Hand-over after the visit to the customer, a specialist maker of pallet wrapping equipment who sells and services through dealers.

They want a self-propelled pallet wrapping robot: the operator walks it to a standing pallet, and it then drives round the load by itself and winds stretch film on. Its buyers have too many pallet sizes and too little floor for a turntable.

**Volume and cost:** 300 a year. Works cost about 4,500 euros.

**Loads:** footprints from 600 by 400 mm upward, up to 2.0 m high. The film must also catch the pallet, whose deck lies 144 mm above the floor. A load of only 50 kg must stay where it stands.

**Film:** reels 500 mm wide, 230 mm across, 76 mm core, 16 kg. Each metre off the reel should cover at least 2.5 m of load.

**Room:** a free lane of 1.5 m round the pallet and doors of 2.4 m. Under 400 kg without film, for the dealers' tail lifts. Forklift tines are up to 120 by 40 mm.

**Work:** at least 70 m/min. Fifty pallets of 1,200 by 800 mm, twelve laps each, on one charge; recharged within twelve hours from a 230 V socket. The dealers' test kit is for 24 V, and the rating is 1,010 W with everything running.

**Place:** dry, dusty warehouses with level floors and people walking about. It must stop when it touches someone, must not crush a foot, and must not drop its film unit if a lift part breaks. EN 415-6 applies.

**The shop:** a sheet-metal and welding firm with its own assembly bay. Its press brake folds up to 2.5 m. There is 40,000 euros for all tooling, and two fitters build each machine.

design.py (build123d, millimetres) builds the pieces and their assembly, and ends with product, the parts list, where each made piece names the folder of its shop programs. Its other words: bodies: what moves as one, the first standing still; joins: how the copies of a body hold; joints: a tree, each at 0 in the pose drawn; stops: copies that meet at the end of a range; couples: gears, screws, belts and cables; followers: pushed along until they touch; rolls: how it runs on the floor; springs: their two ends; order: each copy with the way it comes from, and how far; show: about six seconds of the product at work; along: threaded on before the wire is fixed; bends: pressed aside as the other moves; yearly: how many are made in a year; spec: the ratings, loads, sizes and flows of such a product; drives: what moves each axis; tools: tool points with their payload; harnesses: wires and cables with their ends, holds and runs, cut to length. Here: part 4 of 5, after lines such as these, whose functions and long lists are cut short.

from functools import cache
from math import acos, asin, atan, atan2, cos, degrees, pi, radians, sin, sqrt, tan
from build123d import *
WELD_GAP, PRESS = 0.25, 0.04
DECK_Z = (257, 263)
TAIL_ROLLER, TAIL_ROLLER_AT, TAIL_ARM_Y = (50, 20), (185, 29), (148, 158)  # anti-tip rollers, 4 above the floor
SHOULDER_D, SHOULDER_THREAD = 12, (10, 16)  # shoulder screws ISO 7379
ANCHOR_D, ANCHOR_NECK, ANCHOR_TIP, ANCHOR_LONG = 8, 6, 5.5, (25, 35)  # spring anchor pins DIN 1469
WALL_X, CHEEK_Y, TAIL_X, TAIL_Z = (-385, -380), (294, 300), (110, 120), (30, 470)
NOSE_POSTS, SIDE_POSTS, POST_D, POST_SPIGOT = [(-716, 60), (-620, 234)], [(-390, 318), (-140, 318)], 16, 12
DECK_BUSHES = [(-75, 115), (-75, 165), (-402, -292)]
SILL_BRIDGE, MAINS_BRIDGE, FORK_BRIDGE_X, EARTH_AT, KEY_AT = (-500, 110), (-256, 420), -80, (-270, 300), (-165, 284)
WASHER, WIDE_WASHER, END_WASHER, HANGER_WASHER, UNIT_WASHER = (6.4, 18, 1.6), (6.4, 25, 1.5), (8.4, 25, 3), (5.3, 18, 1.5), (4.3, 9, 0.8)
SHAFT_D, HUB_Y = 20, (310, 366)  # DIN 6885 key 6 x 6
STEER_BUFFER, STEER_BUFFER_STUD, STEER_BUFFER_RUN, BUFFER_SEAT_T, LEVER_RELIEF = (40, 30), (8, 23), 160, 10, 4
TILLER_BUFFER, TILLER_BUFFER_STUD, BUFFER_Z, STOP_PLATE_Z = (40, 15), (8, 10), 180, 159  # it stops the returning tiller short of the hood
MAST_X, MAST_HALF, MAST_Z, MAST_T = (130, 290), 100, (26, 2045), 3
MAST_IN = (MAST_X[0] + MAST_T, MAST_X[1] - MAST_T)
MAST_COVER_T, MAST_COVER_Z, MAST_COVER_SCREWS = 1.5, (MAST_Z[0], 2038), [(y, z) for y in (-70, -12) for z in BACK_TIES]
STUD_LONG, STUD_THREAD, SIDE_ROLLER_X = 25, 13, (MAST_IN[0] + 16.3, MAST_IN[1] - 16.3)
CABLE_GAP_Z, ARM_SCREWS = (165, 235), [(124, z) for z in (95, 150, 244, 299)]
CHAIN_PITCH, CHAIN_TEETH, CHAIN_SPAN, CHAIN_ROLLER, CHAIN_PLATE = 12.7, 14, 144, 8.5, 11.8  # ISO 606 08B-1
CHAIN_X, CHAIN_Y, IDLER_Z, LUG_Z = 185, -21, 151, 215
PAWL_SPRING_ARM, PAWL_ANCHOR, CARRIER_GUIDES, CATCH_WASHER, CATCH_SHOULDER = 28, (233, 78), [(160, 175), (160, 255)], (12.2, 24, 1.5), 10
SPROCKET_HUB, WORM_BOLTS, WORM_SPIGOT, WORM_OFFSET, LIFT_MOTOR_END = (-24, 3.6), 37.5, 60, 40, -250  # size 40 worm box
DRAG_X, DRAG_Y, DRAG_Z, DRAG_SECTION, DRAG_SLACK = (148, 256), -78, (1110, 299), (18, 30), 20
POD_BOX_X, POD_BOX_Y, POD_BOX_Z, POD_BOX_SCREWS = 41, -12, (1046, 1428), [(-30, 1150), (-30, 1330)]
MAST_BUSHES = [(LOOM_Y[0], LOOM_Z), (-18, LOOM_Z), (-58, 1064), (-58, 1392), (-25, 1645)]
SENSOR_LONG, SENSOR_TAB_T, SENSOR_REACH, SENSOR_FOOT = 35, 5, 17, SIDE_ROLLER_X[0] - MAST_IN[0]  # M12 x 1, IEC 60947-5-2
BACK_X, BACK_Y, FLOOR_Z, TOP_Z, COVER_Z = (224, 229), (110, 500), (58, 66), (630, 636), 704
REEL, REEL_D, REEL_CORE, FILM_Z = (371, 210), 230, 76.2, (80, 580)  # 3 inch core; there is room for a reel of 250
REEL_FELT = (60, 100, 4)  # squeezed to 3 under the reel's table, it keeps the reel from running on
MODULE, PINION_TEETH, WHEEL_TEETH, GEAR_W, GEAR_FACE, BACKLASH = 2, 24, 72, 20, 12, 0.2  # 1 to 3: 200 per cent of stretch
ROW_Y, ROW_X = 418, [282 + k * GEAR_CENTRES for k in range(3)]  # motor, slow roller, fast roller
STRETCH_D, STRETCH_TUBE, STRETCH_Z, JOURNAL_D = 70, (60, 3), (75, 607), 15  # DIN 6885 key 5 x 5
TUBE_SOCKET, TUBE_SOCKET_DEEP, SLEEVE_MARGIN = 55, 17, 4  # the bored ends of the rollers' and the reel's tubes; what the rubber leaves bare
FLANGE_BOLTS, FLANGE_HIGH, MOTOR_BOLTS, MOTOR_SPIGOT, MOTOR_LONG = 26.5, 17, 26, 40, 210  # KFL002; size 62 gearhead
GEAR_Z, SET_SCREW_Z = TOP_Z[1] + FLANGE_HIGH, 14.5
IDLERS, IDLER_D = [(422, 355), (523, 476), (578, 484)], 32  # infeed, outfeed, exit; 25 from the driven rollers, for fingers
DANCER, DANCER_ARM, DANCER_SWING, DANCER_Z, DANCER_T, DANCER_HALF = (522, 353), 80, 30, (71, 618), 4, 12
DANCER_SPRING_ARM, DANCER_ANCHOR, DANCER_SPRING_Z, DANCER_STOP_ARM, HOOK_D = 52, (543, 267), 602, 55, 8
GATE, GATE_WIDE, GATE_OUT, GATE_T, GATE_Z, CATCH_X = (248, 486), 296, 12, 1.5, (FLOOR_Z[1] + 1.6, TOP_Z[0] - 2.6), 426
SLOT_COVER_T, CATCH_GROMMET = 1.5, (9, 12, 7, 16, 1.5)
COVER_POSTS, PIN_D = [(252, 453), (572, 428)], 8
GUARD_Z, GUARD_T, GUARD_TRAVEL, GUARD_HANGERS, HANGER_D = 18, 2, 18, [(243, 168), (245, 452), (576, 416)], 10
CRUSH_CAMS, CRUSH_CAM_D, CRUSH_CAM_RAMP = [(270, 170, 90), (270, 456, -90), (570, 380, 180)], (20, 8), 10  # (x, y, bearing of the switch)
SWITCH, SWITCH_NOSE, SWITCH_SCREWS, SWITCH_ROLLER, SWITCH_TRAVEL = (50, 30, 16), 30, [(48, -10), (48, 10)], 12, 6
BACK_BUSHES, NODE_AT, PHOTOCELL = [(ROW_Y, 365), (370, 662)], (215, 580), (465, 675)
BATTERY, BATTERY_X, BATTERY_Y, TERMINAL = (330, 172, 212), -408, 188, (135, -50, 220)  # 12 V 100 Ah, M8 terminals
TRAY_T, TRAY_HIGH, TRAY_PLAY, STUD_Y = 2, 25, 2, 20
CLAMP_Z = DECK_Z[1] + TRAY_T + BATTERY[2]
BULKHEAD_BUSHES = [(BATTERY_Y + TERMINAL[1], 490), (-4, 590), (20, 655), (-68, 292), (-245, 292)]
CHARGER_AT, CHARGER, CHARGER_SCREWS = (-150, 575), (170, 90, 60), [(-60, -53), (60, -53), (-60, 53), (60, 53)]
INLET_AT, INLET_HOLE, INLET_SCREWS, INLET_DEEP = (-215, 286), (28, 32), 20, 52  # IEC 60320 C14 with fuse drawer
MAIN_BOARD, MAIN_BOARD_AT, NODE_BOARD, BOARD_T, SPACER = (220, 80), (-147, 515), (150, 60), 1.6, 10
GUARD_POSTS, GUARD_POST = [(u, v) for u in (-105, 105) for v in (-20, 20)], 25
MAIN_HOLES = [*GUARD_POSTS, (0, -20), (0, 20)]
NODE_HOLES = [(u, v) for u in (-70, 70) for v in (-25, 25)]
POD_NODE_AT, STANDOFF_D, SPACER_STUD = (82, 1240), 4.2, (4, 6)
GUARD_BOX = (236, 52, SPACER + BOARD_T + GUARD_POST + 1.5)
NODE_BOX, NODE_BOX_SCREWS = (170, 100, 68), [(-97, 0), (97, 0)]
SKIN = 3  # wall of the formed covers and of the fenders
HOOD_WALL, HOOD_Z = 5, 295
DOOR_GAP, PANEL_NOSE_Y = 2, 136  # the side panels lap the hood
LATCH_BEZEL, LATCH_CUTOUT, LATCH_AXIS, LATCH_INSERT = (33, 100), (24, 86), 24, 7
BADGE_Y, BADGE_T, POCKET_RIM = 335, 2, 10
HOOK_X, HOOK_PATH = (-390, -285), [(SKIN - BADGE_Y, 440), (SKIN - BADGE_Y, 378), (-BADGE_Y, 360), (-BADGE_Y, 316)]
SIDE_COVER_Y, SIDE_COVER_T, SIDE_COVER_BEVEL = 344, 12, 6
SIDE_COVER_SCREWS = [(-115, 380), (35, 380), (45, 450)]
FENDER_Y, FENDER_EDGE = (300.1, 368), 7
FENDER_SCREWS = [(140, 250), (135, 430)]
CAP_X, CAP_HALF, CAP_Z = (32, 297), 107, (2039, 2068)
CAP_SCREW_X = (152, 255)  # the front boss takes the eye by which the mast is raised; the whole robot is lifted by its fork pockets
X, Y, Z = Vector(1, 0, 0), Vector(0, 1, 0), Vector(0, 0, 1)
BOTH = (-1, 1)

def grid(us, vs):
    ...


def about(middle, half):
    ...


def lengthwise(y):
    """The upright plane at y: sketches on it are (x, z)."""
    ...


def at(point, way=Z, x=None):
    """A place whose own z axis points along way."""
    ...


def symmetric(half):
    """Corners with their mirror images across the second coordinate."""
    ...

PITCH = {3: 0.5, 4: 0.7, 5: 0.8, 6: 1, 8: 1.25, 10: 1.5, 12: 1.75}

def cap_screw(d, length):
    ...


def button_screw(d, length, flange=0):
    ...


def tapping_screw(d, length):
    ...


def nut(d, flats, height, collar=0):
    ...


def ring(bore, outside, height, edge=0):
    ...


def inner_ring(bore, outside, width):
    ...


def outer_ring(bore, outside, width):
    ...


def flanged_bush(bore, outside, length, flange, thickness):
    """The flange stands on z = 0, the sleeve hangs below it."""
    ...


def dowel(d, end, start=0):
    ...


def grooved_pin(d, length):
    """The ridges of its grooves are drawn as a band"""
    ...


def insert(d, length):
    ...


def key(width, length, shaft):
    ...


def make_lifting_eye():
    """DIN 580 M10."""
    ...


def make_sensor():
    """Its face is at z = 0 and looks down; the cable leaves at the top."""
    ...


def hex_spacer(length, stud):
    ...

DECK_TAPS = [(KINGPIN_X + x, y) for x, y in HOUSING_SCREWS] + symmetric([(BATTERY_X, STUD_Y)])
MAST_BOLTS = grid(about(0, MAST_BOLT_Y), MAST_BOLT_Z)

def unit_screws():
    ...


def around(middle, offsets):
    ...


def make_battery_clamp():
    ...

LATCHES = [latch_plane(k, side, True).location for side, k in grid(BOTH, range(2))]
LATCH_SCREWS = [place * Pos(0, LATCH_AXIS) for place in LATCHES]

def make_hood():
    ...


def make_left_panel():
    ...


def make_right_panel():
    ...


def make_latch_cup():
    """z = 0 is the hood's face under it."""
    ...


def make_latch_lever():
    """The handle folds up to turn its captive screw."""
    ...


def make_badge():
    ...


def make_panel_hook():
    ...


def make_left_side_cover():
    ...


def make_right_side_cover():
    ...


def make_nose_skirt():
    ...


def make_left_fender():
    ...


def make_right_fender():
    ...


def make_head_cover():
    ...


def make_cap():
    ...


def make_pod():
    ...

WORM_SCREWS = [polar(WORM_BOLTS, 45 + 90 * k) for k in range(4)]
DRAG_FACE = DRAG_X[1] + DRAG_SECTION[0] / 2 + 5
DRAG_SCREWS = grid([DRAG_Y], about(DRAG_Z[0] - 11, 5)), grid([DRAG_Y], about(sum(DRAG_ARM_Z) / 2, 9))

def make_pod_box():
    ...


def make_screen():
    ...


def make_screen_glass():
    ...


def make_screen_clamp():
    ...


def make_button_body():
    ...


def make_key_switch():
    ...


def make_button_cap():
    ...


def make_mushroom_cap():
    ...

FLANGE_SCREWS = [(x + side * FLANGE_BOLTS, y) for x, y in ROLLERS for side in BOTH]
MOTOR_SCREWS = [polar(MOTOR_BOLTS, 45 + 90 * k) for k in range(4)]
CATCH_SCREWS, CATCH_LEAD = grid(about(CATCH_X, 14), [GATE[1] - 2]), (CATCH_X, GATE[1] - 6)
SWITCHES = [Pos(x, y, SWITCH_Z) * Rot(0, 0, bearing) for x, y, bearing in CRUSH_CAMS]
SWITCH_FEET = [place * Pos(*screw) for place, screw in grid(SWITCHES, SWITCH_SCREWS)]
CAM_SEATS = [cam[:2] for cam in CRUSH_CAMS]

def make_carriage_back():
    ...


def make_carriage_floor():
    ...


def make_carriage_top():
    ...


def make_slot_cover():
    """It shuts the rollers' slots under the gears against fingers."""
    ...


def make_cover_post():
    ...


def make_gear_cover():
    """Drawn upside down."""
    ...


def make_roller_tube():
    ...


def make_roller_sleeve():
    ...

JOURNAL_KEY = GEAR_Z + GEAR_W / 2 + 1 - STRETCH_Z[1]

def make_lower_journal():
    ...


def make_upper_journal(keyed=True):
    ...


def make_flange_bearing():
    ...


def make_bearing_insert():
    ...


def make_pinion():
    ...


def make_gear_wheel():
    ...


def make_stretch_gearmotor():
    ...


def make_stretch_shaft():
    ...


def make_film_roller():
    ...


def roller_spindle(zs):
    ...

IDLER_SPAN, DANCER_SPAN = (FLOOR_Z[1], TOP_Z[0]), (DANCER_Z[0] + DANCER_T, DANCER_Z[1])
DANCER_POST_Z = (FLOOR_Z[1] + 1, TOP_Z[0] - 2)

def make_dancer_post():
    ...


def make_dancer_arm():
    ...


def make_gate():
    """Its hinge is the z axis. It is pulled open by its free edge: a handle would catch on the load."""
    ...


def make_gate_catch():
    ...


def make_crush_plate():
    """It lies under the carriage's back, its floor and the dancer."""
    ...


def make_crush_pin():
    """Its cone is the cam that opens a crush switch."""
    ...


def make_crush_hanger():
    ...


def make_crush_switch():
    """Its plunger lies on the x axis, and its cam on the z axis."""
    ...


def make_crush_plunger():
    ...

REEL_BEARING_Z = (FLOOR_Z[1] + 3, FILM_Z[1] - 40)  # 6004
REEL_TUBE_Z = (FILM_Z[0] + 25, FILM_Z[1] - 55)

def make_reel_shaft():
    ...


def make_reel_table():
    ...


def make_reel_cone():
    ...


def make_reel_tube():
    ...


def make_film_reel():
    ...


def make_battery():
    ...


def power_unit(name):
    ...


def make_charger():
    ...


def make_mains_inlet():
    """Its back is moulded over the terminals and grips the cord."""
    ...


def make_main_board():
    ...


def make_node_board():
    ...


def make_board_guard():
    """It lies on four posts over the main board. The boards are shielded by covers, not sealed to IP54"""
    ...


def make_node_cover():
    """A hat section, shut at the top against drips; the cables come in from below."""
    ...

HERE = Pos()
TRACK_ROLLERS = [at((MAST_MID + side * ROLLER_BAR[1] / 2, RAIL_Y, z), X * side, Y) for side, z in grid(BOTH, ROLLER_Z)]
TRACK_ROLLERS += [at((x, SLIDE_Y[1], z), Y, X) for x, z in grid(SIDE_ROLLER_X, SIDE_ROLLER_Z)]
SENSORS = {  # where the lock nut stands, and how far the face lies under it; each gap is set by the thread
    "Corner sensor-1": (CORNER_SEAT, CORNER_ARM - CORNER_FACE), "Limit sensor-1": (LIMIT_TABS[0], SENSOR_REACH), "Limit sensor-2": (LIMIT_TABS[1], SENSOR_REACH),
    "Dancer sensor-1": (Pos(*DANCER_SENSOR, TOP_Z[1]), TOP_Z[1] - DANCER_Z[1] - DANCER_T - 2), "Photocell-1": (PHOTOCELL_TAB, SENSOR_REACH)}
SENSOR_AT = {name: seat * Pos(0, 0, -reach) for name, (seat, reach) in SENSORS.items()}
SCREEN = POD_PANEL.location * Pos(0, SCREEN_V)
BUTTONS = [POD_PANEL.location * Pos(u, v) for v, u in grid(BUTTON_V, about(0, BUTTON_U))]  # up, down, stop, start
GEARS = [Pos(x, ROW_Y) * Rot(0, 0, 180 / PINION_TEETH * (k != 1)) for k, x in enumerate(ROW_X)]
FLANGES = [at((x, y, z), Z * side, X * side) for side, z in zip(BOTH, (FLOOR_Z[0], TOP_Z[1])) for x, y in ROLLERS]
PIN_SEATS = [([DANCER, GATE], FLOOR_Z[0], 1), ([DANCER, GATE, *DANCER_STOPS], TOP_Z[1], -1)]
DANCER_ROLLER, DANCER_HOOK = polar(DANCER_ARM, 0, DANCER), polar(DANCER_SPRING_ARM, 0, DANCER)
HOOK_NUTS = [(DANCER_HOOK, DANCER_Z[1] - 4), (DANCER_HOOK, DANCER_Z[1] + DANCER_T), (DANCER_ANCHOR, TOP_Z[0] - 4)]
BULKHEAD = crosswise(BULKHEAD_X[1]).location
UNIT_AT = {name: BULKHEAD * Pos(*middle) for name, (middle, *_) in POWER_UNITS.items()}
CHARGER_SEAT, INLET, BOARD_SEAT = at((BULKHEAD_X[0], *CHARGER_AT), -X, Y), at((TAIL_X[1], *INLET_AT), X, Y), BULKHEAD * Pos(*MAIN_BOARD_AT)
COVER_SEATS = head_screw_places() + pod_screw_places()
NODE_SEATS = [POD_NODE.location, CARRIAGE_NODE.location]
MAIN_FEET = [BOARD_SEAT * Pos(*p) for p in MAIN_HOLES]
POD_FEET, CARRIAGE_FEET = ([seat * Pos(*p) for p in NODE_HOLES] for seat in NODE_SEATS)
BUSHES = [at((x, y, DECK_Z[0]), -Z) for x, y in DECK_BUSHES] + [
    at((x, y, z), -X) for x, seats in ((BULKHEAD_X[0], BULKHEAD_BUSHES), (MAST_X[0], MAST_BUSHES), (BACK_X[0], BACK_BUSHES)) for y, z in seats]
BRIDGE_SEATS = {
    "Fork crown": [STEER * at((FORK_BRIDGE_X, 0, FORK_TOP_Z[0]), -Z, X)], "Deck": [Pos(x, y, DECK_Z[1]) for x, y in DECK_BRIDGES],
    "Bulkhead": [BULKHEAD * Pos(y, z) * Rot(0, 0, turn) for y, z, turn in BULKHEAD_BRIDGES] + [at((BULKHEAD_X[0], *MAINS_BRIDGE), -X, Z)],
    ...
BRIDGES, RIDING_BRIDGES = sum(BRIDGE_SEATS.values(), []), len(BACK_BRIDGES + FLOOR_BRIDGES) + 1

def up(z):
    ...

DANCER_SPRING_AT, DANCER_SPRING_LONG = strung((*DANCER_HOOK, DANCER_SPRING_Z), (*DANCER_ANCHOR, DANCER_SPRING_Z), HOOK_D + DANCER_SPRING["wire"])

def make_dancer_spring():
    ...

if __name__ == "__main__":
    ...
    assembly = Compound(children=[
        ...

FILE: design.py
        *[at((DRAG_X[0] - DRAG_SECTION[0] / 2 + 2.5, y, z), X) * button_screw(4, 8) for y, z in DRAG_SCREWS[0]],  # Drag pad screw
        *[at((DRAG_FACE + 5, y, z), X) * button_screw(4, 10) for y, z in DRAG_SCREWS[1]],  # Drag arm screw

        HERE * make_carriage_back(),  # Carriage back-1
        HERE * make_carriage_floor(),  # Carriage floor-1
        HERE * make_carriage_top(),  # Carriage top-1
        *[Pos(x, y, TOP_Z[1]) * make_cover_post() for x, y in COVER_POSTS],  # Cover post
        *[at((BACK_X[1], y, z), X) * cap_screw(6, 16) for y, z in ARM_SCREWS],  # Carriage screw
        at((0, 0, COVER_Z), -Z, X) * make_gear_cover(),  # Gear cover-1
        *[Pos(x, y, COVER_Z) * button_screw(5, 10) for x, y in COVER_POSTS],  # Gear cover screw
        *[place * up(STRETCH_Z[0]) * make_roller_tube() for place in GEARS[1:]],  # Roller tube
        *[place * up(STRETCH_Z[0] + SLEEVE_MARGIN) * make_roller_sleeve() for place in GEARS[1:]],  # Roller sleeve
        *[place * at((0, 0, STRETCH_Z[0]), -Z) * make_lower_journal() for place in GEARS[1:]],  # Lower journal
        *[place * up(STRETCH_Z[1]) * make_upper_journal() for place in GEARS[1:]],  # Upper journal
        *[place * make_flange_bearing() for place in FLANGES],  # Flange bearing
        *[place * make_bearing_insert() for place in FLANGES],  # Bearing insert
        *[place * at((0, JOURNAL_D / 2 + 4, SET_SCREW_Z), Y) * dowel(4, 0, -4) for place in FLANGES],  # Set screw
        *[place * Pos(u, 0, 7) * cap_screw(6, 14) for place, u in grid(FLANGES, about(0, FLANGE_BOLTS))],  # Flange screw
        Pos(ROW_X[0], ROW_Y, TOP_Z[0]) * make_stretch_gearmotor(),  # Stretch gearmotor-1
        GEARS[0] * up(TOP_Z[0]) * make_stretch_shaft(),  # Stretch shaft-1
        *[Pos(x, y, TOP_Z[1]) * cap_screw(5, 16) for x, y in around((ROW_X[0], ROW_Y), MOTOR_SCREWS)],  # Stretch motor screw
        *[place * up(STRETCH_Z[1] + JOURNAL_KEY) * key(5, 16, JOURNAL_D) for place in GEARS],  # Gear key
        *[place * up(GEAR_Z) * make_pinion() for place in GEARS[::2]],  # Pinion
        GEARS[1] * up(GEAR_Z) * make_gear_wheel(),  # Gear wheel-1
        *[place * up(GEAR_Z + GEAR_W + 2) * ring(5.3, 20, 1.5) for place in GEARS],  # Gear washer
        *[place * up(GEAR_Z + GEAR_W + 3.5) * cap_screw(5, 12) for place in GEARS],  # Gear screw
        *[Pos(x, y) * make_film_roller() for x, y in IDLERS],  # Idler roller
        *[Pos(x, y) * roller_spindle(IDLER_SPAN) for x, y in IDLERS],  # Idler spindle
        *[at((x, y, z), way) * cap_screw(6, 20) for x, y in IDLERS for z, way in ((FLOOR_Z[0], -Z), (TOP_Z[1], Z))],  # Idler screw
        Pos(*DANCER) * make_dancer_post(),  # Dancer post-1
        *[Pos(*DANCER, z) * make_dancer_arm() for z in DANCER_Z],  # Dancer arm
        *[at((*DANCER, z), Z * side) * flanged_bush(PIN_D + 0.06, 10 + PRESS, 10, 15, 1) for side, z in zip(BOTH, DANCER_POST_Z)],  # Dancer bush
        Pos(*DANCER_ROLLER) * make_film_roller(),  # Dancer roller-1
        Pos(*DANCER_ROLLER) * roller_spindle(DANCER_SPAN),  # Dancer spindle-1
        *[at((*DANCER_ROLLER, z + side * DANCER_T), Z * side) * button_screw(6, 16) for side, z in zip(BOTH, DANCER_SPAN)],  # Dancer screw
        *[at((x, y, z), Z * side) * grooved_pin(PIN_D, 20) for seats, z, side in PIN_SEATS for x, y in seats],  # Dowel pin
        at((*DANCER_HOOK, DANCER_SPRING_Z - 10), -Z) * cap_screw(HOOK_D, 35),  # Dancer hook-1
        at((*DANCER_ANCHOR, TOP_Z[1] - 45), -Z) * cap_screw(HOOK_D, 45),  # Dancer anchor-1
        *[Pos(x, y, z) * nut(HOOK_D, 13, 4) for (x, y), z in HOOK_NUTS],  # Hook nut
        DANCER_SPRING_AT * make_dancer_spring(),  # Dancer spring-1
        Pos(*GATE) * make_gate(),  # Gate-1
        *[Pos(*GATE, z) * ring(8.4, 16, 1.6) for z in (FLOOR_Z[1], GATE_Z[1])],  # Gate washer
        HERE * make_gate_catch(),  # Gate catch-1
        HERE * make_slot_cover(),  # Slot cover-1
        Pos(*CATCH_LEAD, TOP_Z[1] + SLOT_COVER_T) * flanged_bush(*CATCH_GROMMET),  # Catch grommet-1
        *[Pos(x, y, TOP_Z[1] + SLOT_COVER_T) * cap_screw(4, 14) for x, y in CATCH_SCREWS],  # Catch screw
        up(GUARD_Z) * make_crush_plate(),  # Crush plate-1
        *[Pos(x, y, GUARD_Z + GUARD_T) * make_crush_pin() for x, y in CAM_SEATS],  # Crush pin
        *[Pos(x, y, GUARD_Z + GUARD_T) * make_crush_hanger() for x, y in GUARD_HANGERS],  # Crush hanger
        *[at((x, y, GUARD_Z), -Z) * button_screw(5, 10) for x, y in CAM_SEATS + GUARD_HANGERS],  # Crush pin screw
        *[Pos(x, y, FLOOR_Z[1]) * ring(*HANGER_WASHER) for x, y in GUARD_HANGERS],  # Hanger washer
        *[Pos(x, y, FLOOR_Z[1] + HANGER_WASHER[2]) * button_screw(5, 10) for x, y in GUARD_HANGERS],  # Hanger screw
        *[place * make_crush_switch() for place in SWITCHES],  # Crush switch
        *[place * make_crush_plunger() for place in SWITCHES],  # Crush plunger
        *[foot * at((0, 0, -SWITCH[2] / 2), -Z) * button_screw(4, 25) for foot in SWITCH_FEET],  # Crush switch screw
        Pos(*REEL) * make_reel_shaft(),  # Reel shaft-1
        Pos(*REEL, FLOOR_Z[1]) * ring(20.2, 27, 3),  # Reel shim-1
        Pos(*REEL, FLOOR_Z[1]) * ring(*REEL_FELT),  # Reel felt-1
        at((*REEL, FLOOR_Z[0]), -Z) * cap_screw(10, 25),  # Reel foot screw-1
        *[Pos(*REEL, z) * inner_ring(20, 42, 12) for z in REEL_BEARING_Z],  # Reel inner ring
        *[Pos(*REEL, z) * outer_ring(20, 42, 12) for z in REEL_BEARING_Z],  # Reel outer ring
        Pos(*REEL) * make_reel_table(),  # Reel table-1
        Pos(*REEL, REEL_TUBE_Z[0]) * make_reel_tube(),  # Reel tube-1
        Pos(*REEL) * make_reel_cone(),  # Reel cone-1
        Pos(*REEL, REEL_BEARING_Z[1] + 12) * ring(*END_WASHER),  # Reel washer-1
        Pos(*REEL, REEL_BEARING_Z[1] + 12 + END_WASHER[2]) * button_screw(8, 16),  # Reel head screw-1
        Pos(*REEL, FILM_Z[0]) * make_film_reel(),  # Film reel-1

        *[Pos(BATTERY_X, side * BATTERY_Y, DECK_Z[1] + TRAY_T) * Rot(0, 0, 90 - 90 * side) * make_battery() for side in BOTH],  # Battery
        Pos(BATTERY_X, 0, CLAMP_Z) * make_battery_clamp(),  # Battery clamp-1
        *[Pos(BATTERY_X, y, DECK_Z[0] + 240) * dowel(8, 0, -240) for y in about(0, STUD_Y)],  # Battery stud
        *[Pos(BATTERY_X, y, z) * nut(8, 13, 6.8, 2.4) for z, y in grid((DECK_Z[1], CLAMP_Z + 3), about(0, STUD_Y))],  # Stud nut
        UNIT_AT["Breaker"] * power_unit("Breaker"),  # Breaker-1
        UNIT_AT["Fuse block"] * power_unit("Fuse block"),  # Fuse block-1
        UNIT_AT["Contactor"] * power_unit("Contactor"),  # Contactor-1
        UNIT_AT["Traction drive"] * power_unit("Traction drive"),  # Traction drive-1
        UNIT_AT["Safety relay"] * power_unit("Safety relay"),  # Safety relay-1
        UNIT_AT["Stretch drive"] * power_unit("Stretch drive"),  # Stretch drive-1
        UNIT_AT["Lift drive"] * power_unit("Lift drive"),  # Lift drive-1
        *[BULKHEAD * Pos(y, z, 4) * ring(*UNIT_WASHER) for y, z in unit_screws()],  # Unit washer
        *[BULKHEAD * Pos(y, z, 4 + UNIT_WASHER[2]) * cap_screw(4, 8) for y, z in unit_screws()],  # Unit screw
        CHARGER_SEAT * make_charger(),  # Charger-1
        *[CHARGER_SEAT * Pos(u, v, 4) * ring(*UNIT_WASHER) for u, v in CHARGER_SCREWS],  # Charger washer
        *[CHARGER_SEAT * Pos(u, v, 4 + UNIT_WASHER[2]) * cap_screw(4, 8) for u, v in CHARGER_SCREWS],  # Charger screw
        INLET * make_mains_inlet(),  # Mains inlet-1
        *[INLET * Pos(u, 0, 3) * button_screw(3, 10) for u in about(0, INLET_SCREWS)],  # Inlet screw
        at((TAIL_X[0], *EARTH_AT), -X) * ring(5.3, 10, 1),  # Earth lock washer-1
        at((TAIL_X[0] - 1, *EARTH_AT), -X) * button_screw(5, 10),  # Earth screw-1
        at((TAIL_X[1], *KEY_AT), X, Z) * make_key_switch(),  # Key switch-1
        at((TAIL_X[0], *KEY_AT), -X, Y) * nut(22, 27, 6),  # Key switch nut-1
        BOARD_SEAT * up(SPACER) * make_main_board(),  # Main board-1
        *[seat * up(SPACER) * make_node_board() for seat in NODE_SEATS],  # Node board
        *[foot * hex_spacer(SPACER, SPACER_STUD[0]) for foot in MAIN_FEET + CARRIAGE_FEET],  # Board spacer
        *[foot * up(-2) * ring(3, STANDOFF_D, SPACER + 2) for foot in POD_FEET],  # Pod standoff
        *[foot * up(SPACER + BOARD_T) * button_screw(3, 6) for foot in MAIN_FEET[4:] + POD_FEET + CARRIAGE_FEET],  # Board screw
        BOARD_SEAT * make_board_guard(),  # Board guard-1
        *[foot * up(SPACER + BOARD_T) * hex_spacer(GUARD_POST, SPACER_STUD[1]) for foot in MAIN_FEET[:4]],  # Guard spacer
        *[foot * up(GUARD_BOX[2]) * button_screw(3, 6) for foot in MAIN_FEET[:4]],  # Guard screw
        NODE_SEATS[1] * make_node_cover(),  # Node cover-1
        *[NODE_SEATS[1] * Pos(u, v, 1.5) * button_screw(4, 8) for u, v in NODE_BOX_SCREWS],  # Node cover screw
        SENSOR_AT["Corner sensor-1"] * make_sensor(),  # Corner sensor-1
        *[SENSOR_AT[f"Limit sensor-{k}"] * make_sensor() for k in (1, 2)],  # Limit sensor
        SENSOR_AT["Dancer sensor-1"] * make_sensor(),  # Dancer sensor-1
        SENSOR_AT["Photocell-1"] * make_sensor(),  # Photocell-1
        *[seat * nut(12, 18, 6) for seat, _ in SENSORS.values()],  # Sensor nut
        HERE * make_pod_box(),  # Pod box-1
        *[at((MAST_X[0] - 2, y, z), -X) * flanged_bush(5, 6.4, 0.9, 8.7, 2) for y, z in POD_BOX_SCREWS],  # Clinch nut
        *[at((MAST_IN[0], y, z), X) * button_screw(5, 10) for y, z in POD_BOX_SCREWS],  # Pod box screw
        SCREEN * make_screen(),  # Touch screen-1
        SCREEN * make_screen_glass(),  # Screen glass-1
        SCREEN * make_screen_clamp(),  # Screen clamp-1
        *[place * make_button_body() for place in BUTTONS[:2]],  # Jog button
        *[place * make_button_cap() for place in BUTTONS[:2]],  # Jog cap
        BUTTONS[2] * make_button_body(),  # Stop button-1
        BUTTONS[2] * make_mushroom_cap(),  # Stop cap-1
        BUTTONS[3] * make_button_body(),  # Start button-1
        BUTTONS[3] * make_button_cap(),  # Start cap-1
        *[place * up(-SKIN - 6) * nut(22, 27, 6) for place in BUTTONS],  # Button nut

        HERE * make_hood(),  # Hood-1
        *[Pos(x, y, HOOD_Z + HOOD_WALL) * button_screw(6, 16, 14) for x, y in symmetric(SIDE_POSTS)],  # Hood screw
        HERE * make_nose_skirt(),  # Nose skirt-1
        *[Pos(x, y, HOOD_Z) * ring(*WASHER) for x, y in symmetric(NOSE_POSTS)],  # Skirt washer
        *[Pos(x, y, HOOD_Z + WASHER[2]) * button_screw(6, 12) for x, y in symmetric(NOSE_POSTS)],  # Skirt screw
        HERE * make_left_fender(),  # Left fender-1
        HERE * make_right_fender(),  # Right fender-1
        *[at((x, side * FENDER_Y[0], z), Y * -side) * insert(5, 4) for side, (x, z) in grid(BOTH, FENDER_SCREWS)],  # Fender insert
        *[at((x, side * CHEEK_Y[0], z), Y * -side) * button_screw(5, 12) for side, (x, z) in grid(BOTH, FENDER_SCREWS)],  # Fender screw
        lengthwise(-SIDE_COVER_Y).location * make_left_side_cover(),  # Left side cover-1
        at((0, SIDE_COVER_Y, 0), Y, -X) * make_right_side_cover(),  # Right side cover-1
        *[at((x, side * (SIDE_COVER_Y - HOOD_WALL), z), Y * -side) * tapping_screw(4.2, 13) for side, (x, z) in grid(BOTH, SIDE_COVER_SCREWS)],  # Side cover screw
        HERE * make_left_panel(),  # Left panel-1
        HERE * make_right_panel(),  # Right panel-1
        *[lengthwise(y).location * make_badge() for y in (-BADGE_Y, BADGE_Y + BADGE_T)],  # Badge
        *[Pos(sum(HOOK_X) / 2, 0) * Rot(0, 0, turn) * make_panel_hook() for turn in (0, 180)],  # Panel hook
        *[place * insert(6, 5) for place in LATCH_SCREWS],  # Latch insert
        *[place * make_latch_cup() for place in LATCHES],  # Latch cup
        *[place * make_latch_lever() for place in LATCHES],  # Latch lever
        HERE * make_head_cover(),  # Head cover-1
        HERE * make_pod(),  # Pod-1
        *[place * ring(5.3, 11, 1) for place in COVER_SEATS],  # Cover washer
        *[place * up(1) * button_screw(5, 12) for place in COVER_SEATS],  # Cover screw
        HERE * make_cap(),  # Cap-1
        Pos(CAP_SCREW_X[0], 0, CAP_Z[1]) * make_lifting_eye(),  # Lifting eye-1
        Pos(CAP_SCREW_X[1], 0, CAP_Z[1]) * button_screw(10, 16),  # Cap screw-1
    ])


# ---------------------------------------------------------------- list of pieces
STEEL, BAR, SHEET, TURNING, ALUMINIUM = "mild steel S235", "structural steel S355", "steel DC01", "free-cutting steel 11SMnPb30", "aluminium 6061-T6"
LIGHT_SHEET = "aluminium 5052-H32"
GREY, DARK, BLACK_PAINT, ZINC, BRIGHT = "#7c7b80 paint", "#4a494b paint", "#333131 paint", "zinc steel", "steel"
BLACK, TEAL, TYRE = "#333131 plastic", "#009a9c plastic", "#4b4a49 rubber"
FRAME, STEERING, CARRIAGE, CARRIER, GUARD = ["frame"], ["steering"], ["carriage"], ["chain carrier"], ["crush plate"]
REAR, FRONT, STRETCH = ["left wheel", "right wheel"], ["left front wheel", "right front wheel"], ["stretch motor", "slow roller", "fast roller"]
IDLE, TAIL = ["infeed roller", "outfeed roller", "exit roller"], ["left tail roller", "right tail roller"]
PLUNGERS = [f"crush plunger {k + 1}" for k in range(len(CRUSH_CAMS))]
TRACK = [f"track roller {k + 1}" for k in range(len(TRACK_ROLLERS))]
AXLE_UNIT = "transaxle gear motor 24 V 450 W, 30:1, with differential and 5 Nm spring brake, IP54"
LIFT_DRIVE = "worm gear motor 24 V 180 W, 100:1, self-locking, with pulse encoder, IP54"
STRETCH_DRIVE = "gear motor 24 V 200 W, 8:1, IP54"
DRIVE_WHEEL, FRONT_WHEEL, FEELER_WHEEL = "drive wheel 250 x 50, rubber on a keyed centre", "wheel 200 x 50, rubber on a cast iron centre", "pneumatic wheel 3.00-4"
CAM_FOLLOWER, CHAIN_IDLER, FLANGE_UNIT = "cam follower bearing KR32", f"idler sprocket 08B-1, {CHAIN_TEETH} teeth, with ball bearing", "flange bearing unit KFL002 with set screws"
IDLER_UNIT, DANCER_UNIT = (f"aluminium conveyor roller 32 x {b - a}, ball bearings, spindle tapped M6" for a, b in (IDLER_SPAN, DANCER_SPAN))
ENERGY_CHAIN = "energy chain 30 x 18, bend radius 50, end brackets with captive M4 nuts"
TOUCH_PANEL, PROXIMITY = "touch screen 7 inch, 24 V 7 W, RS-485, IP65", "inductive proximity sensor M12, range 4 mm, 24 V PNP, with lead"
ANALOGUE = "inductive analogue sensor M12, range 6 mm, 24 V, 0-10 V, with lead"
LIMIT_SWITCH = "limit switch with sprung roller plunger, two positive-opening NC contacts, 24 V 3 A"
JOG, MUSHROOM, START = (f"{kind} switch 22 mm, 24 V 3 A" for kind in ("white push button", "emergency stop mushroom button", "green push button"))


def made(material, finish, **more):
    return {"material": material, "finish": finish, **more}


def standard(name, **more):
    return {"bought": name, **more}


def bought(name, material, finish, grams, *threads, **more):
    return {"bought": name, "material": material, "finish": finish, "grams": grams, **({"threads": list(threads)} if threads else {}), **more}


def thread(d, span, centre=(0, 0), pitch=None, male=False, way=Z):
    k = [X, Y, Z].index(way)
    start, end = ([*centre[:k], along, *centre[k:]] for along in span)
    return {"male": male, "d": d, "pitch": pitch or PITCH[d], "from": start, "to": end}


def washer(sizes):
    return bought("washer {} x {} x {}".format(*sizes), "steel", ZINC, round(0.006 * (sizes[1] ** 2 - sizes[0] ** 2) * sizes[2], 1))


def parallel_key(width, length):
    return bought(f"parallel key DIN 6885 A {width} x {width} x {length}", "steel C45", BRIGHT, round(0.0075 * width ** 2 * length))


def shouldered(length):
    d, long = SHOULDER_THREAD
    return bought(f"shoulder screw ISO 7379 {SHOULDER_D} x {length}, M{d}", "steel 42CrMo4", "blackened steel", round(22 + 0.9 * length), thread(d, (0, -long), male=True))


def anchor(length):
    return bought(f"grooved spring anchor pin DIN 1469 {ANCHOR_D} x {length}", "steel", ZINC, round(0.37 * length))


def spacer(length, stud):
    return bought(f"hexagon spacer M3 x {length}, male-female", "brass", "brass", length / 5, thread(3, (0, -stud), male=True), thread(3, (length, length - 7)))


def sensor(name):
    return bought(name, "brass", "chrome", 25, thread(12, (2, SENSOR_LONG + 3), pitch=1, male=True))


def button(name, bezel="#222222 plastic"):
    return bought(name, "PA6", bezel, 30, thread(22, (0, -14), pitch=1, male=True))


def spindle(name, zs):
    return bought(name, "steel", ZINC, 500, thread(6, (zs[0], zs[0] + 16)), thread(6, (zs[1], zs[1] - 16)))


PANEL_NUT = bought("panel nut M22 x 1", "PA6", BLACK, 2, thread(22, (0, 6), pitch=1))
RUBBER_BUFFER = bought("rubber buffer 20 x 15 with M6 stud", "rubber", "black rubber", 12, thread(6, (0, -8), male=True))
MOTOR_DRIVE = bought("four-quadrant PWM motor controller 24 V on a heat-sink base, current limit 10 A, 26 A for 2 s", "aluminium", "aluminium", 180)
PIECES = {  # name: the body of each copy, and what it is
    "Deck": (FRAME, made(BAR, GREY, threads=[thread(8, DECK_Z, c) for c in DECK_TAPS])),
    "Fork pocket": (2 * FRAME, made(STEEL, GREY)),
    "Nose beam": (FRAME, made(STEEL, BLACK_PAINT)),
    "Nose beam screw": (4 * FRAME, standard("ISO4762 M10x25")),
    "Left side plate": (FRAME, made(STEEL, GREY)),
    "Right side plate": (FRAME, made(STEEL, GREY)),
    "Front wall": (FRAME, made(STEEL, GREY)),
    "Axle cheek": (2 * FRAME, made(STEEL, GREY)),
    "Tail plate": (FRAME, made(STEEL, GREY)),
    "Tail arm": (2 * FRAME, made(STEEL, GREY)),
    "Tail roller": (TAIL, bought("nylon wheel {} x {}, plain bore 12".format(*TAIL_ROLLER), "PA6", BLACK, 40)),
    "Tail roller screw": (2 * FRAME, shouldered(TAIL_ROLLER[1])),
    "Axle saddle": (2 * FRAME, made(STEEL, GREY)),
    "Hood post": (8 * FRAME, made(STEEL, GREY)),
    "Bulkhead": (FRAME, made(STEEL, GREY)),
    "Gusset": (2 * FRAME, made(STEEL, GREY)),
    "Battery tray": (2 * FRAME, made(SHEET, GREY)),
    "Tray liner": (2 * FRAME, bought("self-adhesive EPDM foam tape 20 x 3", "foam", "black rubber", 8)),
    "Spring anchor": (FRAME, made(STEEL, GREY)),
    "Steering stop": (2 * FRAME, made(STEEL, GREY)),
    "Corner bracket": (FRAME, made(STEEL, GREY)),
    "Tie bridge": (STEERING + (len(BRIDGES) - RIDING_BRIDGES - 1) * FRAME + RIDING_BRIDGES * CARRIAGE, made(STEEL, GREY)),
    "Cable bush": ((len(BUSHES) - len(BACK_BUSHES)) * FRAME + len(BACK_BUSHES) * CARRIAGE, bought("push-in cable grommet 25 / 19", "rubber", "black rubber", 3)),

    "Transaxle": (FRAME, bought(AXLE_UNIT, "aluminium", "aluminium", 7500)),
    "Traction motor": (FRAME, bought(AXLE_UNIT, "steel", "black paint", 5800)),
    "Traction brake": (FRAME, bought(AXLE_UNIT, "steel", ZINC, 900)),
    "Half shaft": (REAR, bought(AXLE_UNIT, "steel C45", BRIGHT, 1250, thread(8, (HUB_Y[1] - 0.5, HUB_Y[1] - 22)))),
    "Axle screw": (4 * FRAME, standard("ISO4762 M10x30")),
    "Wheel key": (REAR, parallel_key(6, 40)),
    "Drive wheel": (REAR, bought(DRIVE_WHEEL, "aluminium", "#ececec paint", 1500)),
    "Drive tyre": (REAR, bought(DRIVE_WHEEL, "rubber", TYRE, 720)),
    "Wheel washer": (REAR, washer(END_WASHER)),
    "Wheel bolt": (REAR, standard("ISO4017 M8x20")),

    "Left fork cheek": (STEERING, made(BAR, DARK)),
    "Right fork cheek": (STEERING, made(BAR, DARK)),
    "Fork crown": (STEERING, made(BAR, DARK)),
    "Stop plate": (STEERING, made(BAR, DARK)),
    "Tiller buffer": (STEERING, bought("rubber buffer {} x {} with M8 stud, 70 Shore A".format(*TILLER_BUFFER), "rubber", "black rubber", 43,
                                       thread(TILLER_BUFFER_STUD[0], (0, -TILLER_BUFFER_STUD[1]), male=True))),
    "Kingpin": (STEERING, made(BAR, DARK)),
    "Front axle": (STEERING, made(BAR, DARK)),
    "Kingpin housing": (FRAME, made(TURNING, ZINC)),
    "Housing screw": (4 * FRAME, standard("ISO4762 M8x14")),
    "Kingpin inner ring": (2 * STEERING, standard("BEARING 6205")),
    "Kingpin outer ring": (2 * FRAME, standard("BEARING 6205")),
    "Kingpin spacer": (STEERING, made(STEEL, ZINC)),
    "Kingpin washer": (STEERING, washer((25.2, 33, 3))),
    "Steering lever": (STEERING, made(BAR, GREY)),
    "Kingpin nut": (STEERING, standard("ISO4035 M20x1.5")),
    "Spring pin": (STEERING + FRAME, made(BAR, GREY)),
    "Steering spring": (FRAME, made("spring steel", "blackened steel")),
    "Front wheel": (FRONT, bought(FRONT_WHEEL, "cast iron", "#8e8e8e paint", 2800)),
    "Front tyre": (FRONT, bought(FRONT_WHEEL, "rubber", TYRE, 460)),
    "Front inner ring": (4 * STEERING, standard("BEARING 6204")),
    "Front outer ring": (sorted(2 * FRONT), standard("BEARING 6204")),
    "Wheel spacer": (2 * STEERING, made(STEEL, ZINC)),
    "Front washer": (2 * STEERING, washer(END_WASHER)),
    "Front screw": (2 * STEERING, standard("ISO7380 M8x16")),
    "Hub cap": (FRONT, bought("push-in hub cap 47", "PP", "#77767b plastic", 8)),

    "Tiller": (["tiller"], made(BAR, GREY)),
    "Tiller boss": (["tiller"], made(STEEL, GREY)),
    "Tiller lug": (["tiller"], made(BAR, GREY)),
    "Tiller bush": (2 * ["tiller"], bought("flanged plain bearing 12 x 14 x 15", "bronze", "bronze", 7)),
    "Tiller grommet": (["tiller"], bought("strain relief grommet 14 / 3.6", "rubber", "black rubber", 1)),
    "Tiller pin": (STEERING, made("steel C45", ZINC)),
    "Tiller washer": (STEERING, washer(WIDE_WASHER)),
    "Tiller screw": (STEERING, standard("ISO7380 M6x12")),
    "Tiller anchor": (["tiller"] + STEERING, anchor(ANCHOR_LONG[0])),
    "Tiller spring": (STEERING, made("spring steel", "blackened steel")),
    "Handle loop": (2 * ["tiller"], made(STEEL, GREY)),
    "Grip half": (2 * ["tiller"], made("ABS", BLACK)),
    "Grip screw": (4 * ["tiller"], standard("TAPPING 4.2x13", finish="blackened steel")),
    "Rocker switch": (["tiller"], bought("rocker switch 30 x 22, forward-off-back with spring return, 24 V 3 A", "PA6", "#c9c9c9 plastic", 14)),

    "Feeler flange": (STEERING, made(BAR, DARK)),
    "Feeler screw": (3 * STEERING, standard("ISO4762 M8x16")),
    "Feeler arm": (STEERING, made(BAR, DARK)),
    "Feeler sleeve": (STEERING, made(STEEL, DARK)),
    "Star knob": (["feeler knob"], bought("star knob DIN 6336 40 with M8 x 16 stud", "PA6", BLACK, 30, thread(8, (16, 0), male=True))),
    "Feeler spindle": (["feeler spindle"], made("steel C45", ZINC)),
    "Circlip": (2 * ["feeler spindle"], bought("E-clip DIN 6799 15", "spring steel", "blackened steel", 4)),
    "Feeler wheel": (["feeler wheel"], bought(FEELER_WHEEL, "PP", "#a9a9a9 plastic", 300)),
    "Feeler tyre": (["feeler wheel"], bought(FEELER_WHEEL, "rubber", "black rubber", 850)),
    "Feeler inner ring": (2 * ["feeler spindle"], standard("BEARING 6202")),
    "Feeler outer ring": (2 * ["feeler wheel"], standard("BEARING 6202")),
    "Feeler spacer": (["feeler spindle"], made(STEEL, ZINC)),
    "Feeler washer": (["feeler spindle"], washer(WASHER)),
    "Spindle screw": (["feeler spindle"], standard("ISO7380 M6x12")),

    "Bumper band": (FRAME, made("spring steel", GREY)),
    "Safety edge": (2 * FRAME, bought("self-adhesive rubber safety edge switch 28 x 13, 1680 long, trips at 15 N, 24 V, with four-wire lead", "rubber EPDM", "#3a3939 rubber", 420)),
    "Bumper pad": (2 * FRAME, made(STEEL, BLACK_PAINT)),
    "Bumper clamp": (2 * FRAME, made(STEEL, GREY)),
    "Bumper screw": (8 * FRAME, standard("ISO7380 M6x16")),

    "Mast": (FRAME, made(STEEL, GREY)),
    "Mast back": (FRAME, made(STEEL, GREY)),
    "Slot guard": (FRAME, made(STEEL, GREY)),
    "Mast cover": (FRAME, made(LIGHT_SHEET, GREY)),
    "Back screw": (len(MAST_COVER_SCREWS) * FRAME, standard("ISO7380 M4x6")),
    "Chain divider": (FRAME, made(STEEL, GREY)),
    "Slot brush": (FRAME, bought("self-adhesive strip brush, bristles 45 long", "PA6", BLACK, 180, flexible=True)),
    "Foot plate": (FRAME, made(STEEL, ZINC)),
    "Foot screw": (4 * FRAME, standard("ISO7380 M5x12")),
    "Head plate": (FRAME, made(STEEL, GREY)),
    "Mast flange": (FRAME, made(STEEL, GREY)),
    "Mast screw": (len(MAST_BOLTS) * FRAME, standard("ISO4762 M10x20")),
    "Guide rail": (2 * FRAME, made(BAR, GREY)),
    "Cap boss": (2 * FRAME, made(STEEL, GREY)),
    "Buffer post": (FRAME, made(STEEL, GREY)),
    "Lift buffer": (2 * FRAME, RUBBER_BUFFER),
    "Head tab": (4 * FRAME, made(STEEL, GREY)),
    "Pod tab": (4 * FRAME, made(STEEL, GREY)),
    "Sensor tab": (2 * FRAME + CARRIAGE, made(STEEL, GREY)),
    "Slide plate": (CARRIAGE, made(STEEL, GREY)),
    "Slide arm": (CARRIAGE, made(STEEL, GREY)),
    "Roller bar": (2 * CARRIAGE, made(BAR, GREY)),
    "Roller stud": (len(TRACK) * CARRIAGE, bought(CAM_FOLLOWER, "bearing steel 100Cr6", "blackened steel", 50, thread(12, (STUD_THREAD - STUD_LONG, -STUD_LONG), pitch=1.5, male=True))),
    "Roller washer": (4 * CARRIAGE, standard("ISO7089 M12")),
    "Roller nut": (4 * CARRIAGE, standard("ISO4035 M12x1.5")),
    "Track roller": (TRACK, bought(CAM_FOLLOWER, "bearing steel 100Cr6", BRIGHT, 55)),
    "Lift gearmotor": (FRAME, bought(LIFT_DRIVE, "aluminium", "aluminium", 4600, *(thread(6, (0, -12), c) for c in WORM_SCREWS))),
    "Lift shaft": (["lift sprocket"], bought(LIFT_DRIVE, "steel C45", BRIGHT, 430, thread(6, [CHAIN_X - MAST_X[0] + SPROCKET_HUB[1] - z for z in (0.4, 16)]))),
    "Lift motor screw": (4 * FRAME, standard("ISO4762 M6x12")),
    "Lift key": (["lift sprocket"], parallel_key(6, 22)),
    "Lift sprocket": (["lift sprocket"], bought(f"sprocket 08B-1, {CHAIN_TEETH} teeth, bore 18 with keyway", "steel C45", "blackened steel", 290)),
    "Sprocket washer": (["lift sprocket"], washer(WIDE_WASHER)),
    "Sprocket screw": (["lift sprocket"], standard("ISO4762 M6x16")),
    "Idler sprocket": (["lift idler"], bought(CHAIN_IDLER, "steel C45", "blackened steel", 135)),
    "Idler hub": (FRAME, bought(CHAIN_IDLER, "steel", BRIGHT, 90)),
    "Idler yoke": (FRAME, made(STEEL, ZINC)),
    "Idler bolt": (FRAME, standard("ISO4017 M12x80")),
    "Idler nut": (FRAME, standard("ISO7040 M12")),
    "Tension screw": (2 * FRAME, standard("ISO4017 M8x75")),
    "Tension nut": (2 * FRAME, standard("ISO4032 M8")),
    "Lift chain": (FRAME, bought(f"roller chain 08B-1, {2 * CHAIN_SPAN + CHAIN_TEETH} links", "steel", "blackened steel", 2700)),
    "Chain lug": (CARRIER, bought("attachment link K2 for chain 08B-1", "steel", "blackened steel", 18)),
    "Lug screw": (4 * CARRIER, standard("ISO4762 M4x8")),
    "Chain carrier": (CARRIER, made(BAR, ZINC)),
    "Catch pawl": (["fall catch"], made(BAR, ZINC)),
    "Slide washer": (3 * CARRIAGE, washer(CATCH_WASHER)),
    "Slide screw": (3 * CARRIAGE, shouldered(CATCH_SHOULDER)),
    "Pawl pin": (["fall catch"], anchor(ANCHOR_LONG[0])),
    "Pawl anchor": (CARRIAGE, anchor(ANCHOR_LONG[1])),
    "Pawl spring": (CARRIAGE, made("spring steel", "blackened steel")),
    "Energy chain": (FRAME, bought(ENERGY_CHAIN, "PA6", BLACK, 260, flexible=True)),  # hinged links, drawn as one duct
    "Energy chain end": (CARRIAGE, bought(ENERGY_CHAIN, "PA6", BLACK, 12, *(thread(4, (DRAG_FACE, DRAG_FACE - 4.9), c, way=X) for c in DRAG_SCREWS[1]))),
    "Drag pad": (FRAME, made(STEEL, GREY)),
    "Drag arm": (CARRIAGE, made(STEEL, GREY)),
    "Drag pad screw": (2 * FRAME, standard("ISO7380 M4x8")),
    "Drag arm screw": (2 * CARRIAGE, standard("ISO7380 M4x10")),

    "Carriage back": (CARRIAGE, made(BAR, GREY)),
    "Carriage floor": (CARRIAGE, made(BAR, GREY)),
    "Carriage top": (CARRIAGE, made(STEEL, GREY, threads=[thread(HOOK_D, TOP_Z, DANCER_ANCHOR), *(thread(6, TOP_Z, c) for c in FLANGE_SCREWS)])),
    "Cover post": (2 * CARRIAGE, made(STEEL, GREY)),
    "Carriage screw": (4 * CARRIAGE, standard("ISO4762 M6x16")),
    "Gear cover": (CARRIAGE, made(LIGHT_SHEET, BLACK_PAINT)),
    "Gear cover screw": (2 * CARRIAGE, standard("ISO7380 M5x10")),

    "Roller tube": (STRETCH[1:], made(ALUMINIUM, "aluminium")),
    "Roller sleeve": (STRETCH[1:], made("rubber NBR", "black rubber")),
    "Lower journal": (STRETCH[1:], made(BAR, ZINC)),
    "Upper journal": (STRETCH[1:], made(BAR, ZINC)),
    "Flange bearing": (4 * CARRIAGE, bought(FLANGE_UNIT, "zinc", ZINC, 60)),
    "Bearing insert": (2 * STRETCH[1:], bought(FLANGE_UNIT, "bearing steel 100Cr6", BRIGHT, 27, thread(4, (11, JOURNAL_D / 2), (0, SET_SCREW_Z), way=Y))),
    "Set screw": (2 * STRETCH[1:], standard("ISO4026 M4x4")),
    "Flange screw": (8 * CARRIAGE, standard("ISO4762 M6x14")),
    "Stretch gearmotor": (CARRIAGE, bought(STRETCH_DRIVE, "steel", "black paint", 2900, *(thread(5, (0, -12), c) for c in MOTOR_SCREWS))),
    "Stretch shaft": (STRETCH[:1], bought(STRETCH_DRIVE, "steel C45", BRIGHT, 180, thread(5, [GEAR_Z - TOP_Z[0] + GEAR_W + z for z in (1.5, -11)]))),
    "Stretch motor screw": (4 * CARRIAGE, standard("ISO4762 M5x16")),
    "Gear key": (STRETCH, parallel_key(5, 16)),
    "Pinion": (STRETCH[::2], made("steel C45", "blackened steel")),
    "Gear wheel": (STRETCH[1:2], made("steel C45", "blackened steel")),
    "Gear washer": (STRETCH, washer((5.3, 20, 1.5))),
    "Gear screw": (STRETCH, standard("ISO4762 M5x12")),
    "Idler roller": (IDLE, bought(IDLER_UNIT, "aluminium", "aluminium", 340)),
    "Idler spindle": (3 * CARRIAGE, spindle(IDLER_UNIT, IDLER_SPAN)),
    "Idler screw": (6 * CARRIAGE, standard("ISO4762 M6x20")),
    "Dancer post": (["dancer"], made(STEEL, ZINC)),
    "Dancer arm": (2 * ["dancer"], made(STEEL, ZINC)),
    "Dancer bush": (2 * ["dancer"], bought("flanged plain bearing 8 x 10 x 10", "bronze", "bronze", 3)),
    "Dancer roller": (["dancer roller"], bought(DANCER_UNIT, "aluminium", "aluminium", 340)),
    "Dancer spindle": (["dancer"], spindle(DANCER_UNIT, DANCER_SPAN)),
    "Dancer screw": (2 * ["dancer"], standard("ISO7380 M6x16")),
    "Dowel pin": (6 * CARRIAGE, bought("grooved dowel pin 8 x 20, grooved at one end", "steel", ZINC, 8)),
    "Dancer hook": (["dancer"], standard("ISO4762 M8x35")),
    "Dancer anchor": (CARRIAGE, standard("ISO4762 M8x45")),
    "Hook nut": (2 * ["dancer"] + CARRIAGE, standard("ISO4035 M8")),
    "Dancer spring": (CARRIAGE, made("spring steel", "blackened steel")),
    "Gate": (["gate"], made(SHEET, BLACK_PAINT)),
    "Gate washer": (2 * CARRIAGE, standard("NYLON M8")),
    "Gate catch": (CARRIAGE, bought("coded magnetic safety switch with 40 N holding magnet, two contacts, 24 V 0.5 A", "PA6", BLACK, 45, *(thread(4, (TOP_Z[0], TOP_Z[0] - 10), c) for c in CATCH_SCREWS))),
    "Slot cover": (CARRIAGE, made(LIGHT_SHEET, BLACK_PAINT)),
    "Catch grommet": (CARRIAGE, bought("push-in cable grommet 12 / 9", "rubber", "black rubber", 1)),
    "Catch screw": (2 * CARRIAGE, standard("ISO4762 M4x14")),
    "Crush plate": (GUARD, made(LIGHT_SHEET, BLACK_PAINT)),
    "Crush pin": (3 * GUARD, made(TURNING, ZINC)),
    "Crush hanger": (3 * GUARD, made(TURNING, ZINC)),
    "Crush pin screw": (6 * GUARD, standard("ISO7380 M5x10")),
    "Hanger washer": (3 * GUARD, washer(HANGER_WASHER)),
    "Hanger screw": (3 * GUARD, standard("ISO7380 M5x10")),
    "Crush switch": (3 * CARRIAGE, bought(LIMIT_SWITCH, "zinc", ZINC, 90)),
    "Crush plunger": (PLUNGERS, bought(LIMIT_SWITCH, "steel", BRIGHT, 14)),
    "Crush switch screw": (6 * CARRIAGE, standard("ISO7380 M4x25")),
    "Reel shaft": (CARRIAGE, made(TURNING, ZINC)),
    "Reel shim": (CARRIAGE, washer((20.2, 27, 3))),
    "Reel felt": (CARRIAGE, bought("self-adhesive felt ring {} x {} x {}".format(*REEL_FELT), "felt", "grey felt", 6)),
    "Reel foot screw": (CARRIAGE, standard("ISO4762 M10x25")),
    "Reel inner ring": (2 * CARRIAGE, standard("BEARING 6004")),
    "Reel outer ring": (2 * ["reel"], standard("BEARING 6004")),
    "Reel table": (["reel"], made("acetal (POM)", BLACK)),
    "Reel tube": (["reel"], made(ALUMINIUM, "aluminium")),
    "Reel cone": (["reel"], made("acetal (POM)", BLACK)),
    "Reel washer": (CARRIAGE, washer(END_WASHER)),
    "Reel head screw": (CARRIAGE, standard("ISO7380 M8x16")),
    "Film reel": (["reel"], bought("reel of stretch film 500 mm, 3 inch core", "LDPE", "#dfe6e8 plastic", 16000, prop=True)),

    "Battery": (2 * FRAME, bought("AGM lead battery 12 V 100 Ah, M8 terminals", "ABS", "#55565a plastic", 30000)),
    "Battery clamp": (FRAME, made(STEEL, GREY)),
    "Battery stud": (2 * FRAME, standard("ROD M8x240")),
    "Stud nut": (4 * FRAME, standard("ISO7040 M8")),
    "Breaker": (FRAME, bought("thermal circuit breaker 48 V 50 A, reset by hand", "PBT-GF30", BLACK, 130)),
    "Fuse block": (FRAME, bought("fuse block 32 V with minus bar; fuses 12 A lift, 12 A stretch, 15 A charger, 2 A logic", "PBT-GF30", BLACK, 220)),
    "Contactor": (FRAME, bought("contactor relay 80 A with mirror contact, coil 24 V 7 W", "PBT-GF30", BLACK, 350)),
    "Traction drive": (FRAME, bought("motor controller 24 V 70 A peak, with brake output", "aluminium", "aluminium", 650)),
    "Safety relay": (FRAME, bought("safety relay 24 V 2 W, two channels with cross-fault detection, monitored reset, two outputs 6 A", "PA6", "#e8c81e plastic", 150)),
    "Stretch drive": (FRAME, MOTOR_DRIVE),
    "Lift drive": (FRAME, MOTOR_DRIVE),
    "Unit washer": (len(unit_screws()) * FRAME, standard("ISO7089 M4")),
    "Unit screw": (len(unit_screws()) * FRAME, standard("ISO4762 M4x8")),
    "Charger": (FRAME, bought("battery charger 85-265 V to 24 V 12 A, fused, earthed case, with status LED", "aluminium", "aluminium", 1400)),
    "Charger washer": (4 * FRAME, standard("ISO7089 M4")),
    "Charger screw": (4 * FRAME, standard("ISO4762 M4x8")),
    "Mains inlet": (FRAME, bought("fused mains inlet IEC 60320 C14, 250 V, fuse 5 A, moulded on a sheathed cord with earth tail", "PA6", BLACK, 40)),
    "Inlet screw": (2 * FRAME, standard("ISO7380 M3x10")),
    "Earth lock washer": (FRAME, bought("serrated lock washer DIN 6798 5.3", "spring steel", ZINC, 0.3)),
    "Earth screw": (FRAME, standard("ISO7380 M5x10")),
    "Key switch": (FRAME, bought("key switch 22 mm, off-on, 24 V 6 A", "zinc", "chrome", 70, thread(22, (0, -20), pitch=1, male=True))),
    "Key switch nut": (FRAME, PANEL_NUT),
    "Main board": (FRAME, made("FR4", "green plastic")),
    "Node board": (FRAME + CARRIAGE, made("FR4", "green plastic")),
    "Board spacer": (6 * FRAME + 4 * CARRIAGE, spacer(SPACER, SPACER_STUD[0])),
    "Pod standoff": (4 * FRAME, standard("STANDOFF M3x12")),
    "Board screw": (6 * FRAME + 4 * CARRIAGE, standard("ISO7380 M3x6")),
    "Board guard": (FRAME, made(SHEET, GREY)),
    "Guard spacer": (4 * FRAME, spacer(GUARD_POST, SPACER_STUD[1])),
    "Guard screw": (4 * FRAME, standard("ISO7380 M3x6")),
    "Node cover": (CARRIAGE, made(SHEET, BLACK_PAINT)),
    "Node cover screw": (2 * CARRIAGE, standard("ISO7380 M4x8")),
    "Corner sensor": (FRAME, sensor(ANALOGUE)),
    "Limit sensor": (2 * FRAME, sensor(PROXIMITY)),
    "Dancer sensor": (CARRIAGE, sensor(ANALOGUE)),
    "Photocell": (CARRIAGE, sensor("diffuse photoelectric sensor M12, range 800 mm, 24 V PNP, with lead")),
    "Sensor nut": (3 * FRAME + 2 * CARRIAGE, standard("ISO4035 M12x1")),
    "Pod box": (FRAME, made(SHEET, BLACK_PAINT)),
    "Clinch nut": (2 * FRAME, standard("CLINCH M5")),
    "Pod box screw": (2 * FRAME, standard("ISO7380 M5x10")),
    "Touch screen": (FRAME, bought(TOUCH_PANEL, "ABS", "#242425 plastic", 560)),
    "Screen glass": (FRAME, bought(TOUCH_PANEL, "glass", "#e4eeee plastic", 40)),
    "Screen clamp": (FRAME, bought("clip frame for a 7 inch panel", "PA6", BLACK, 35)),
    "Jog button": (2 * FRAME, button(JOG)),
    "Jog cap": (2 * FRAME, bought(JOG, "PA6", "#d8d8d8 plastic", 3)),
    "Stop button": (FRAME, button(MUSHROOM)),
    "Stop cap": (FRAME, bought(MUSHROOM, "PA6", "#e0142c plastic", 15)),
    "Start button": (FRAME, button(START, "#d8d8d8 plastic")),
    "Start cap": (FRAME, bought(START, "PA6", "#19a463 plastic", 3)),
    "Button nut": (4 * FRAME, PANEL_NUT),

    "Hood": (FRAME, made("HDPE", BLACK)),
    "Hood screw": (4 * FRAME, bought("flanged button screw ISO 7380-2, M6 x 16", "steel", ZINC, 6, thread(6, (0, -16), male=True))),
    "Nose skirt": (FRAME, made("ABS", BLACK)),
    "Skirt washer": (4 * FRAME, washer(WASHER)),
    "Skirt screw": (4 * FRAME, standard("ISO7380 M6x12")),
    "Left fender": (FRAME, made("HDPE", BLACK)),
    "Right fender": (FRAME, made("HDPE", BLACK)),
    "Fender insert": (4 * FRAME, standard("INSERT M5x4")),
    "Fender screw": (4 * FRAME, standard("ISO7380 M5x12")),
    "Left side cover": (FRAME, made("ABS", BLACK)),
    "Right side cover": (FRAME, made("ABS", BLACK)),
    "Side cover screw": (6 * FRAME, standard("TAPPING 4.2x13")),
    "Left panel": (FRAME, made("ABS", TEAL)),
    "Right panel": (FRAME, made("ABS", TEAL)),
    "Badge": (2 * FRAME, made("ABS", BLACK)),
    "Panel hook": (2 * FRAME, made(LIGHT_SHEET, "aluminium")),
    "Latch insert": (4 * FRAME, standard("INSERT M6x5")),
    "Latch cup": (4 * FRAME, bought("snap-in cup of a lift-and-turn latch", "PA6", "#2c3b3c plastic", 12)),
    "Latch lever": (4 * FRAME, bought("lift-and-turn thumb screw M6 with folding handle", "zinc", "#35494a paint", 35,
                                      thread(6, (DOOR_GAP, -HOOD_WALL - 3), (0, LATCH_AXIS), male=True))),
    "Head cover": (FRAME, made("ABS", BLACK)),
    "Pod": (FRAME, made("ABS", BLACK)),
    "Cover washer": (8 * FRAME, bought("rubber washer 5.3 x 11 x 1", "rubber EPDM", "black rubber", 0.1)),
    "Cover screw": (8 * FRAME, standard("ISO7380 M5x12", finish="blackened steel")),
    "Cap": (FRAME, made("ABS", "#f2d532 plastic")),
    "Lifting eye": (FRAME, bought("eye bolt DIN 580 M10", "steel", ZINC, 110, thread(10, (0, -17), male=True))),
    "Cap screw": (FRAME, standard("ISO7380 M10x16")),

    "Buffer seat": (FRAME, made(STEEL, GREY)),
    "Tiller plug": (["tiller"], made(STEEL, GREY)),
    "Steering buffer": (FRAME, bought("rubber buffer 40 x 30 with M8 stud", "rubber", "black rubber", 65, thread(STEER_BUFFER_STUD[0], (0, -STEER_BUFFER_STUD[1]), male=True)))}


def every(name, *numbers):
    """The copies of a piece: all, or those with these numbers. A copy or a group stands for itself."""
    return [f"{name}-{k}" for k in numbers or range(1, len(PIECES[name][0]) + 1)] if name in PIECES else [name]


def listed(*names):
    return [copy for name in names for copy in (name if isinstance(name, list) else every(name))]


def shared_out(name, *counts):
    """The copies of a piece in lots of these sizes."""
    copies = iter(every(name))
    return [[next(copies) for _ in range(count)] for count in counts]


BODIES = {}
for piece, (bodies, _) in PIECES.items():
    for body, copy in zip(bodies, every(piece)):
        BODIES.setdefault(body, []).append(copy)

BRIDGED = dict(zip(BRIDGE_SEATS, shared_out("Tie bridge", *map(len, BRIDGE_SEATS.values()))))
BUSHED = dict(zip(("Deck", "Bulkhead", "Mast", "Carriage back"), shared_out("Cable bush", *map(len, (DECK_BUSHES, BULKHEAD_BUSHES, MAST_BUSHES, BACK_BUSHES)))))
MAIN_SPACERS, CARRIAGE_SPACERS = shared_out("Board spacer", len(MAIN_HOLES), len(NODE_HOLES))
BOARD_SCREWS = shared_out("Board screw", len(MAIN_HOLES) - len(GUARD_POSTS), len(NODE_HOLES), len(NODE_HOLES))


# ---------------------------------------------------------------- joins; all welds are MIG
def joined(kind, base, *others):
    return [[copy, every(base)[0], kind] for copy in listed(*others)]


def paired(kind, first, second):
    """Joins the copies of first, in equal lots, to those of second."""
    many, few = listed(first), listed(second)
    return [[copy, few[k * len(few) // len(many)], kind] for k, copy in enumerate(many)]


# The kingpin nut and every screw in what turns or shakes (wheels, gears, sprocket, chain lug, pivots, hangers) get thread locker, not listed
JOINS = [
    *joined("weld", "Deck", "Fork pocket", "Left side plate", "Right side plate", "Front wall", "Axle cheek", "Tail plate", "Hood post", "Bulkhead", "Gusset",
            "Battery tray", "Spring anchor", "Steering stop", "Corner bracket"),
    *joined("weld", "Front wall", "Left side plate", "Right side plate", "Axle cheek"), *joined("weld", "Tail plate", "Axle cheek", "Tail arm"),
    *joined("weld", "Fork pocket-1", "Left side plate", "Right side plate"), *joined("weld", "Fork pocket-2", "Left side plate", "Right side plate", "Axle cheek"),
    *paired("weld", "Axle saddle", "Axle cheek"), *joined("weld", "Bulkhead", "Gusset"), *joined("weld", "Buffer seat", "Right side plate", "Fork pocket-1"),
    *(join for plate, bridges in BRIDGED.items() for join in joined("weld", plate, bridges)),
    *paired("weld", "Spring pin", ["Steering lever-1", "Spring anchor-1"]),
    *joined("weld", "Fork crown", "Kingpin", "Left fork cheek", "Right fork cheek", "Stop plate"),
    *joined("weld", "Front axle", "Left fork cheek", "Right fork cheek"), *joined("weld", "Stop plate", "Left fork cheek", "Right fork cheek"),
    *joined("weld", "Tiller", "Tiller boss", "Tiller plug", "Tiller lug", "Handle loop"), *joined("weld", "Tiller plug", "Tiller lug"),
    *joined("weld", "Feeler arm", "Feeler flange", "Feeler sleeve"),
    *joined("weld", "Mast", "Mast back", "Head plate", "Mast flange", "Guide rail-1", "Chain divider", "Drag pad", "Head tab", every("Pod tab", 3, 4), every("Sensor tab", 1, 2)),
